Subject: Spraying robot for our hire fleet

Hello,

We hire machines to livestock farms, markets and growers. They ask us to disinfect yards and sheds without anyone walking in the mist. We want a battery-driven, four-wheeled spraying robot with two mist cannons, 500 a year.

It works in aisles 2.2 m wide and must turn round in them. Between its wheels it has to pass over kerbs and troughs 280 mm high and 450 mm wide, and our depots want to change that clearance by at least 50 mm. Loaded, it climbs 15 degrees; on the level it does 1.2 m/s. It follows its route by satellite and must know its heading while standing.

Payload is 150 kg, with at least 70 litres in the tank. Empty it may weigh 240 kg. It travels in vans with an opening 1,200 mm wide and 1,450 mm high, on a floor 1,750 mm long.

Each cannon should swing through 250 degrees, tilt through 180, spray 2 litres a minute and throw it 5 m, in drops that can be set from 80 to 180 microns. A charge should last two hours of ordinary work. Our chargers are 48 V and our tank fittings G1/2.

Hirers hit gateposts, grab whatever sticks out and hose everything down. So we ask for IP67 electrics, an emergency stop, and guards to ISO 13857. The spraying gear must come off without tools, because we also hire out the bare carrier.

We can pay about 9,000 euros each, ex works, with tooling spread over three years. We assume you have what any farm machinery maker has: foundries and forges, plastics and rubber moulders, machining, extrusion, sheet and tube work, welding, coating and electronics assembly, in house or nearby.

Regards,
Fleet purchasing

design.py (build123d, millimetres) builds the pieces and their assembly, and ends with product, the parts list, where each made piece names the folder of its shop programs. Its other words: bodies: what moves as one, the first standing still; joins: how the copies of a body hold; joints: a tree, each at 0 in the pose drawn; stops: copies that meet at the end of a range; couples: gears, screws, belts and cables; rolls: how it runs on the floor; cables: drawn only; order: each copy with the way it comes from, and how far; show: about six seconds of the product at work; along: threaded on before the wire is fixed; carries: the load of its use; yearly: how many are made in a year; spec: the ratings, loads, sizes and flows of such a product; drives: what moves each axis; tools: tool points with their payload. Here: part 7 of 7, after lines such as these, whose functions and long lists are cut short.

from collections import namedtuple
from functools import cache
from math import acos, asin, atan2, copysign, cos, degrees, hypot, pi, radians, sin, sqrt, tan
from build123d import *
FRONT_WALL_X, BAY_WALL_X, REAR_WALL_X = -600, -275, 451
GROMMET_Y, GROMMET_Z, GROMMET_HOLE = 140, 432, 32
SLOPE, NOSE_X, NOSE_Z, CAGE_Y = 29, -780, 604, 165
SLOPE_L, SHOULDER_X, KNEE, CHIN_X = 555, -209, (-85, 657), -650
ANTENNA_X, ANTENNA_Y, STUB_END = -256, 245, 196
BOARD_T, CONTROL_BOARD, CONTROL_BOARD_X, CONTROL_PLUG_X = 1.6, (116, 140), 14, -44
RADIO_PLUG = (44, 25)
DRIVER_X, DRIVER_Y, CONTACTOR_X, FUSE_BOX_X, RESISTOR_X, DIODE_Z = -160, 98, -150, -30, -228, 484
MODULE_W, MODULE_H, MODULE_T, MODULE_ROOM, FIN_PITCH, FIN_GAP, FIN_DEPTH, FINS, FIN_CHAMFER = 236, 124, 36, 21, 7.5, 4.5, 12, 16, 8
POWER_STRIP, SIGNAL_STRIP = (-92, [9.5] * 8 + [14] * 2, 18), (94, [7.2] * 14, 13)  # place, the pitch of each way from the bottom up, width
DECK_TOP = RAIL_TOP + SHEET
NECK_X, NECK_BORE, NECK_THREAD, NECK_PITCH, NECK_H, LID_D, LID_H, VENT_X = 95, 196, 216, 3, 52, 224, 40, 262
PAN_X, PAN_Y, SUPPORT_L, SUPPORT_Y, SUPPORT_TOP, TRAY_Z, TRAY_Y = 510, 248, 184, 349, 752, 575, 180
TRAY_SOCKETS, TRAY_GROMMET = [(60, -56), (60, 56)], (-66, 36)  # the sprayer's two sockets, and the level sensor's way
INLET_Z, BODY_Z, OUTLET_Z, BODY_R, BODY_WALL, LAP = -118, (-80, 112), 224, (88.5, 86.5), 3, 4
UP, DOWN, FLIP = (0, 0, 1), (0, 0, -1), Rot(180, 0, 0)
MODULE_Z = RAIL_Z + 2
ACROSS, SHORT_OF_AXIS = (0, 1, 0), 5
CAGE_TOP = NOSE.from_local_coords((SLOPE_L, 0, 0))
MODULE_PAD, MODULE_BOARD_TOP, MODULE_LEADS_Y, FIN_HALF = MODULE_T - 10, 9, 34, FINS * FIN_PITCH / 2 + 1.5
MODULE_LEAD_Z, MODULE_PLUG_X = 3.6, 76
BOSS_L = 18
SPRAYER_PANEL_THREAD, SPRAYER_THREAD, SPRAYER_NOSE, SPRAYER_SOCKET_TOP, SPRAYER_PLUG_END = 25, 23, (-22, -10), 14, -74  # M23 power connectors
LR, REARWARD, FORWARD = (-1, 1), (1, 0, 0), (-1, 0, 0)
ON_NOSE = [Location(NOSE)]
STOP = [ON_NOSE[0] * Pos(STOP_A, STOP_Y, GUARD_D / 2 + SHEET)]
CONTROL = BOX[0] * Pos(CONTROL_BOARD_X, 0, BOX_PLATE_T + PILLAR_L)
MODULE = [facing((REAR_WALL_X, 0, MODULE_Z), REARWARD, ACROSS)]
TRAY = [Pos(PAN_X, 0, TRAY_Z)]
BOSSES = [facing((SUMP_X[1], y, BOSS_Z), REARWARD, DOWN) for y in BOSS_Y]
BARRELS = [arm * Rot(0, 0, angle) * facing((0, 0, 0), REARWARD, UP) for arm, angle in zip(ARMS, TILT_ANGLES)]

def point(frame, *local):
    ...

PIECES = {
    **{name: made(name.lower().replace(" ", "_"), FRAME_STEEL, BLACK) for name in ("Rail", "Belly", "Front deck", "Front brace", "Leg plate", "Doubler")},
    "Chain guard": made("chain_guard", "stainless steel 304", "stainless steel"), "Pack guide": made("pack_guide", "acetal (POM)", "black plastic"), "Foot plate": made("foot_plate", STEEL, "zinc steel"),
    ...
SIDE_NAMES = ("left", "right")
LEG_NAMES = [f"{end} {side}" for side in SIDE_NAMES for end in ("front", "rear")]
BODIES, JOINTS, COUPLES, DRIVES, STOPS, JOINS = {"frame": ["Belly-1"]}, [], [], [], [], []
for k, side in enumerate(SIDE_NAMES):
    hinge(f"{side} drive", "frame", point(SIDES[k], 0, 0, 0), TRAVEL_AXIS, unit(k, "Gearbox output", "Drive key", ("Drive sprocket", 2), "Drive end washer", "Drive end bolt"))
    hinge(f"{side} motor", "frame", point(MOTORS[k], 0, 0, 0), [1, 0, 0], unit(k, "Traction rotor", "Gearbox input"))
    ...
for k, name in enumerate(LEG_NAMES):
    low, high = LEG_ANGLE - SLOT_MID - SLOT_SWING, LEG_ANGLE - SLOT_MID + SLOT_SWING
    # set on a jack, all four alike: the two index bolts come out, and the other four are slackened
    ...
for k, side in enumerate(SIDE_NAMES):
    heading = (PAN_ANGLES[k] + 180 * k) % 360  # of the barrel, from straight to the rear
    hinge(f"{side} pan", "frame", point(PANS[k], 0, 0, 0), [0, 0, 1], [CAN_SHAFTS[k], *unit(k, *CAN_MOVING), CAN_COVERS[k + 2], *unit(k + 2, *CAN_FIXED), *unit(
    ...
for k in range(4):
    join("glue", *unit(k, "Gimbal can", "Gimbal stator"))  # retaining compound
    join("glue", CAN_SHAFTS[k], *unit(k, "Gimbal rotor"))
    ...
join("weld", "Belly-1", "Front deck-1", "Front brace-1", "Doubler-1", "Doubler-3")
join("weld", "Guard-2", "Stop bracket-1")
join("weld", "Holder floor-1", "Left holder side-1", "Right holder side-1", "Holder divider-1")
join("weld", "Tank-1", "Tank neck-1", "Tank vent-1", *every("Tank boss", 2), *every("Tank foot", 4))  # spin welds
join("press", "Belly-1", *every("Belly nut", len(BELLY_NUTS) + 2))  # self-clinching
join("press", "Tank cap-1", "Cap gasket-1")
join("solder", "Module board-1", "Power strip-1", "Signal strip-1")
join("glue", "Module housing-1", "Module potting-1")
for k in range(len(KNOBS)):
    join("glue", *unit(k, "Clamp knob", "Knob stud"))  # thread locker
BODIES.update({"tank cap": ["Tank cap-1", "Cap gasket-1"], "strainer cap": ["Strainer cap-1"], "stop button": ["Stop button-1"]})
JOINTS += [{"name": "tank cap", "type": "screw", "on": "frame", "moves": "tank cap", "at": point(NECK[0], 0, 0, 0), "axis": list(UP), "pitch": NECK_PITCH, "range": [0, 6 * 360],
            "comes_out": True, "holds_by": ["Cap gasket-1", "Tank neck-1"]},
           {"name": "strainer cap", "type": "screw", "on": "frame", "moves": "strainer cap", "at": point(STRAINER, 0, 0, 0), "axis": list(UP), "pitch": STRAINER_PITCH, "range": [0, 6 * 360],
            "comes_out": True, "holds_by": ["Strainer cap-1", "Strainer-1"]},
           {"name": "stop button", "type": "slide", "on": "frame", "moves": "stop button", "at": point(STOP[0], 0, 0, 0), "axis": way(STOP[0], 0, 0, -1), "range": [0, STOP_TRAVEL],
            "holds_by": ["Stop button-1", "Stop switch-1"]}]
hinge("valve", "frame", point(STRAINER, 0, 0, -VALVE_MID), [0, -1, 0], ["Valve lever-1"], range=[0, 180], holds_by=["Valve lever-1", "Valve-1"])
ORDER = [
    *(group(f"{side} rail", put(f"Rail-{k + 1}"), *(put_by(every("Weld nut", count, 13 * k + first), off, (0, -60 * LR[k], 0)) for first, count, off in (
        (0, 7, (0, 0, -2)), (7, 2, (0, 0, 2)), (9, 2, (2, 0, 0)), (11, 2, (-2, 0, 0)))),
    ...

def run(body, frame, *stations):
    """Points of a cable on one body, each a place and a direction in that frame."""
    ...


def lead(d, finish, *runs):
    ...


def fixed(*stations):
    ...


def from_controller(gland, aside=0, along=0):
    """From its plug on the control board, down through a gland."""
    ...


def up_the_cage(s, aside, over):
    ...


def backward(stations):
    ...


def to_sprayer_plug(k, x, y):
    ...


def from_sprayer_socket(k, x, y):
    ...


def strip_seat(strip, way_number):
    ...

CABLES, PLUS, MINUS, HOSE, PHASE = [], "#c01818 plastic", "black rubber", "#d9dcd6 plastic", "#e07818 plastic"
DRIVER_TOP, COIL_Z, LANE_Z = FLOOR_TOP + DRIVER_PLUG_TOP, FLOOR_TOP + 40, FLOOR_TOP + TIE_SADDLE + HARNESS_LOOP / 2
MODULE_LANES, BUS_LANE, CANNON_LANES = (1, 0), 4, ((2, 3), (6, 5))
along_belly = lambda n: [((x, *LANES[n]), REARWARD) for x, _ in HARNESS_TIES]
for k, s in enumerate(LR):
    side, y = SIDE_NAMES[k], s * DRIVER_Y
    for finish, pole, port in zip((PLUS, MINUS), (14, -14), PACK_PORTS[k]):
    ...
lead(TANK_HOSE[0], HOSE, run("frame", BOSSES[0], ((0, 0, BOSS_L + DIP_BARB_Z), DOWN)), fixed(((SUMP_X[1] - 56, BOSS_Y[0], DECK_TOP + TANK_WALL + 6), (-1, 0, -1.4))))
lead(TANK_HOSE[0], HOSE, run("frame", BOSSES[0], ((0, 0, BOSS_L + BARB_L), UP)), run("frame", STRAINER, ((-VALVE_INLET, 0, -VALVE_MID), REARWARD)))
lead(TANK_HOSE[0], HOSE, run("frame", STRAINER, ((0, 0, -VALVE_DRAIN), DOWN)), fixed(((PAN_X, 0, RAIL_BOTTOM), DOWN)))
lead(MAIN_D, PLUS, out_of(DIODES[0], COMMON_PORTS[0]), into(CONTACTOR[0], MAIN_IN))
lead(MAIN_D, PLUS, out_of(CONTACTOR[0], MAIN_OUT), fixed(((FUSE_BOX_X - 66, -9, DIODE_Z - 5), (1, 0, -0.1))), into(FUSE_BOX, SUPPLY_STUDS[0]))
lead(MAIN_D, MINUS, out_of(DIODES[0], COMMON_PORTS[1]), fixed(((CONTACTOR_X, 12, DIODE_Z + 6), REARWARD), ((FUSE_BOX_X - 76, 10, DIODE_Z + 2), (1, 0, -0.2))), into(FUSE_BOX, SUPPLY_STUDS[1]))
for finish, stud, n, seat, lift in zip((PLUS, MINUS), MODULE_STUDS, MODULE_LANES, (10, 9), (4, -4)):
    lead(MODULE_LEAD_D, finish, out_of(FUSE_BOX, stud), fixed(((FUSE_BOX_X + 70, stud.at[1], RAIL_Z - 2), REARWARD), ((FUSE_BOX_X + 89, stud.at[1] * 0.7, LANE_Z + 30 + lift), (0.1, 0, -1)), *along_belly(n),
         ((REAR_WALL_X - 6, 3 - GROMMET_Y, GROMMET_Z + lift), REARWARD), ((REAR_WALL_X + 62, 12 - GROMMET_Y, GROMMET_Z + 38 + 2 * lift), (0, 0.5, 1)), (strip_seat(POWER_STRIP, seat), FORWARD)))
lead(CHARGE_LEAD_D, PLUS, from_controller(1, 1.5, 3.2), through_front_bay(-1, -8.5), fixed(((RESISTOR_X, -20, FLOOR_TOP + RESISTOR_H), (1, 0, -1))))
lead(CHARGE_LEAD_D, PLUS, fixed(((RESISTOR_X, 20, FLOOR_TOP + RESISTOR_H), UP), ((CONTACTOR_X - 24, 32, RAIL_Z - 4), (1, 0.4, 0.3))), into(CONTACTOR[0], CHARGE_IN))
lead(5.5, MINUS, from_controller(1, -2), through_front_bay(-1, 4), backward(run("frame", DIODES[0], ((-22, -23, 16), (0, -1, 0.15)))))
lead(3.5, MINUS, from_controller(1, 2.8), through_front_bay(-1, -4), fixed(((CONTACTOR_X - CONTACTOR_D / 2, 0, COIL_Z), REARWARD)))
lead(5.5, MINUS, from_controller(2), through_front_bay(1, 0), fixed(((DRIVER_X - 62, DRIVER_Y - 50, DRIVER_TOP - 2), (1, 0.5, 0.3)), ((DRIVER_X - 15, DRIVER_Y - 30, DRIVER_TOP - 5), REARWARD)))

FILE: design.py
lead(5.5, MINUS, fixed(((DRIVER_X - 8, DRIVER_Y - 38, DRIVER_TOP - 5), (-0.3, -1, 0)), ((DRIVER_X - 26, 0, DRIVER_TOP - 5), (0, -1, 0)), ((DRIVER_X - 8, 38 - DRIVER_Y, DRIVER_TOP - 5), (0.3, -1, 0))))
lead(5.5, MINUS, fixed(((DRIVER_X + 8, DRIVER_Y - 38, DRIVER_TOP - 5), (0.3, -1, 0)), ((-100, 33.5, LANE_Z), REARWARD), ((FUSE_BOX_X + 62, 33.5, LANE_Z), REARWARD), *along_belly(BUS_LANE),
                       ((REAR_WALL_X - 6, GROMMET_Y - 3, GROMMET_Z), REARWARD), ((REAR_WALL_X + 22, GROMMET_Y, GROMMET_Z + 26), UP), ((REAR_WALL_X + MODULE_LEAD_Z, MODULE_W / 2 + 4, MODULE_Z + MODULE_LEADS_Y), (0, -1, 0))),
     run("frame", MODULE[0], ((MODULE_PLUG_X + 4, MODULE_LEADS_Y, MODULE_LEAD_Z), FORWARD)))
lead(2, MINUS, run("frame", CONTROL, ((*RADIO_PLUG, BOARD_T + 4), UP), ((RADIO_PLUG[0] - 20, RADIO_PLUG[1] + 6, 30), FORWARD)), from_controller(4, 0, -3)[1:], up_the_cage(1, -3.5, 0),
     run("frame", ON_NOSE[0], ((SLOPE_L - 30, CAGE_Y - 4, -16), REARWARD)), fixed(((ANTENNA_X - 4, ANTENNA_Y - 16, CAGE_TOP.Z - 28), ACROSS)))
lead(4, MINUS, from_controller(3), up_the_cage(1, 0, 3), run("frame", STOP[0], ((-18, -34, -58), (0.5, 1, 0)), ((0, 0, -42), UP)))
# the level sensor: up through the tray to the right socket, and from its plug to the signal strip
lead(4, MINUS, run("frame", BOSSES[1], ((0, 0, BOSS_L + 50), UP)), run("frame", TRAY[0], ((TRAY_GROMMET[0] - 22, TRAY_GROMMET[1], -18), REARWARD), ((*TRAY_GROMMET, 1), (1, 0, 2)), ((-30, 36, 14), REARWARD),
                                                                       ((20, 38, 16), (1, 0.2, 0.2)), ((42, 54, 30), (1, 0.5, 0))), backward(from_sprayer_socket(1, -7, 2)))
lead(4, MINUS, backward(to_sprayer_plug(1, -5.5, 0)), fixed(((PAN_X + 36, 70, TRAY_Z + SPRAYER_PLUG_END - 18), (-1, 0.7, 0)), (strip_seat(SIGNAL_STRIP, 14), FORWARD)))
SPINNING = lambda turns: {f"{side} {rotor}": 360 * turns for side in SIDE_NAMES for rotor in ("fan", "atomiser", "pump")}

product = {
    "name": "Four-wheel spraying robot with two mist cannons",
    "yearly": 500,
    "pieces": PIECES, "bodies": BODIES, "joins": JOINS, "joints": JOINTS, "stops": STOPS, "couples": COUPLES, "drives": DRIVES, "cables": CABLES, "order": ORDER,
    "rolls": {"along": [-1, 0, 0], "wheels": [[f"{name} wheel", f"Tyre-{k + 1}"] for k, name in enumerate(LEG_NAMES)], "driven_by": "front left wheel"},
    "tools": [{"on": "Sprayer deck-1", "at": [NECK_X, 0, DECK_TOP], "payload_kg": 150}],
    "carries": [{"on": ["Sprayer deck-1"], "newtons": 1470}],
    "show": [{"move": {"left drive": 200, "right drive": 200, "left pan": -180, "left tilt": -20, "right tilt": -25, **SPINNING(3)}, "seconds": 2},
             {"move": {"left drive": 400, "right drive": 400, "left pan": -130, "right pan": -50, "left tilt": 25, "right tilt": -60, **SPINNING(6)}, "seconds": 2},
             {"move": {"left drive": 600, "right drive": 600, "left pan": -215, "right pan": 35, "left tilt": -30, "right tilt": -12, **SPINNING(9)}, "seconds": 2}],
    "spec": {"size": [1515, 1090, None], "grams": 212000, "volts": 48, "ip": 67, "run_hours": 2, "mates": [["Tank boss-1", "G1/2"], ["Tank boss-2", "G1/2"]],
             "flows": [{"of": "air", "bar": 0.01, "in": point(barrel, 0, 60, BODY_Z[0]), "out": point(barrel, 0, 60, BODY_Z[1] + 15), "bore": 8} for barrel in BARRELS]},
}
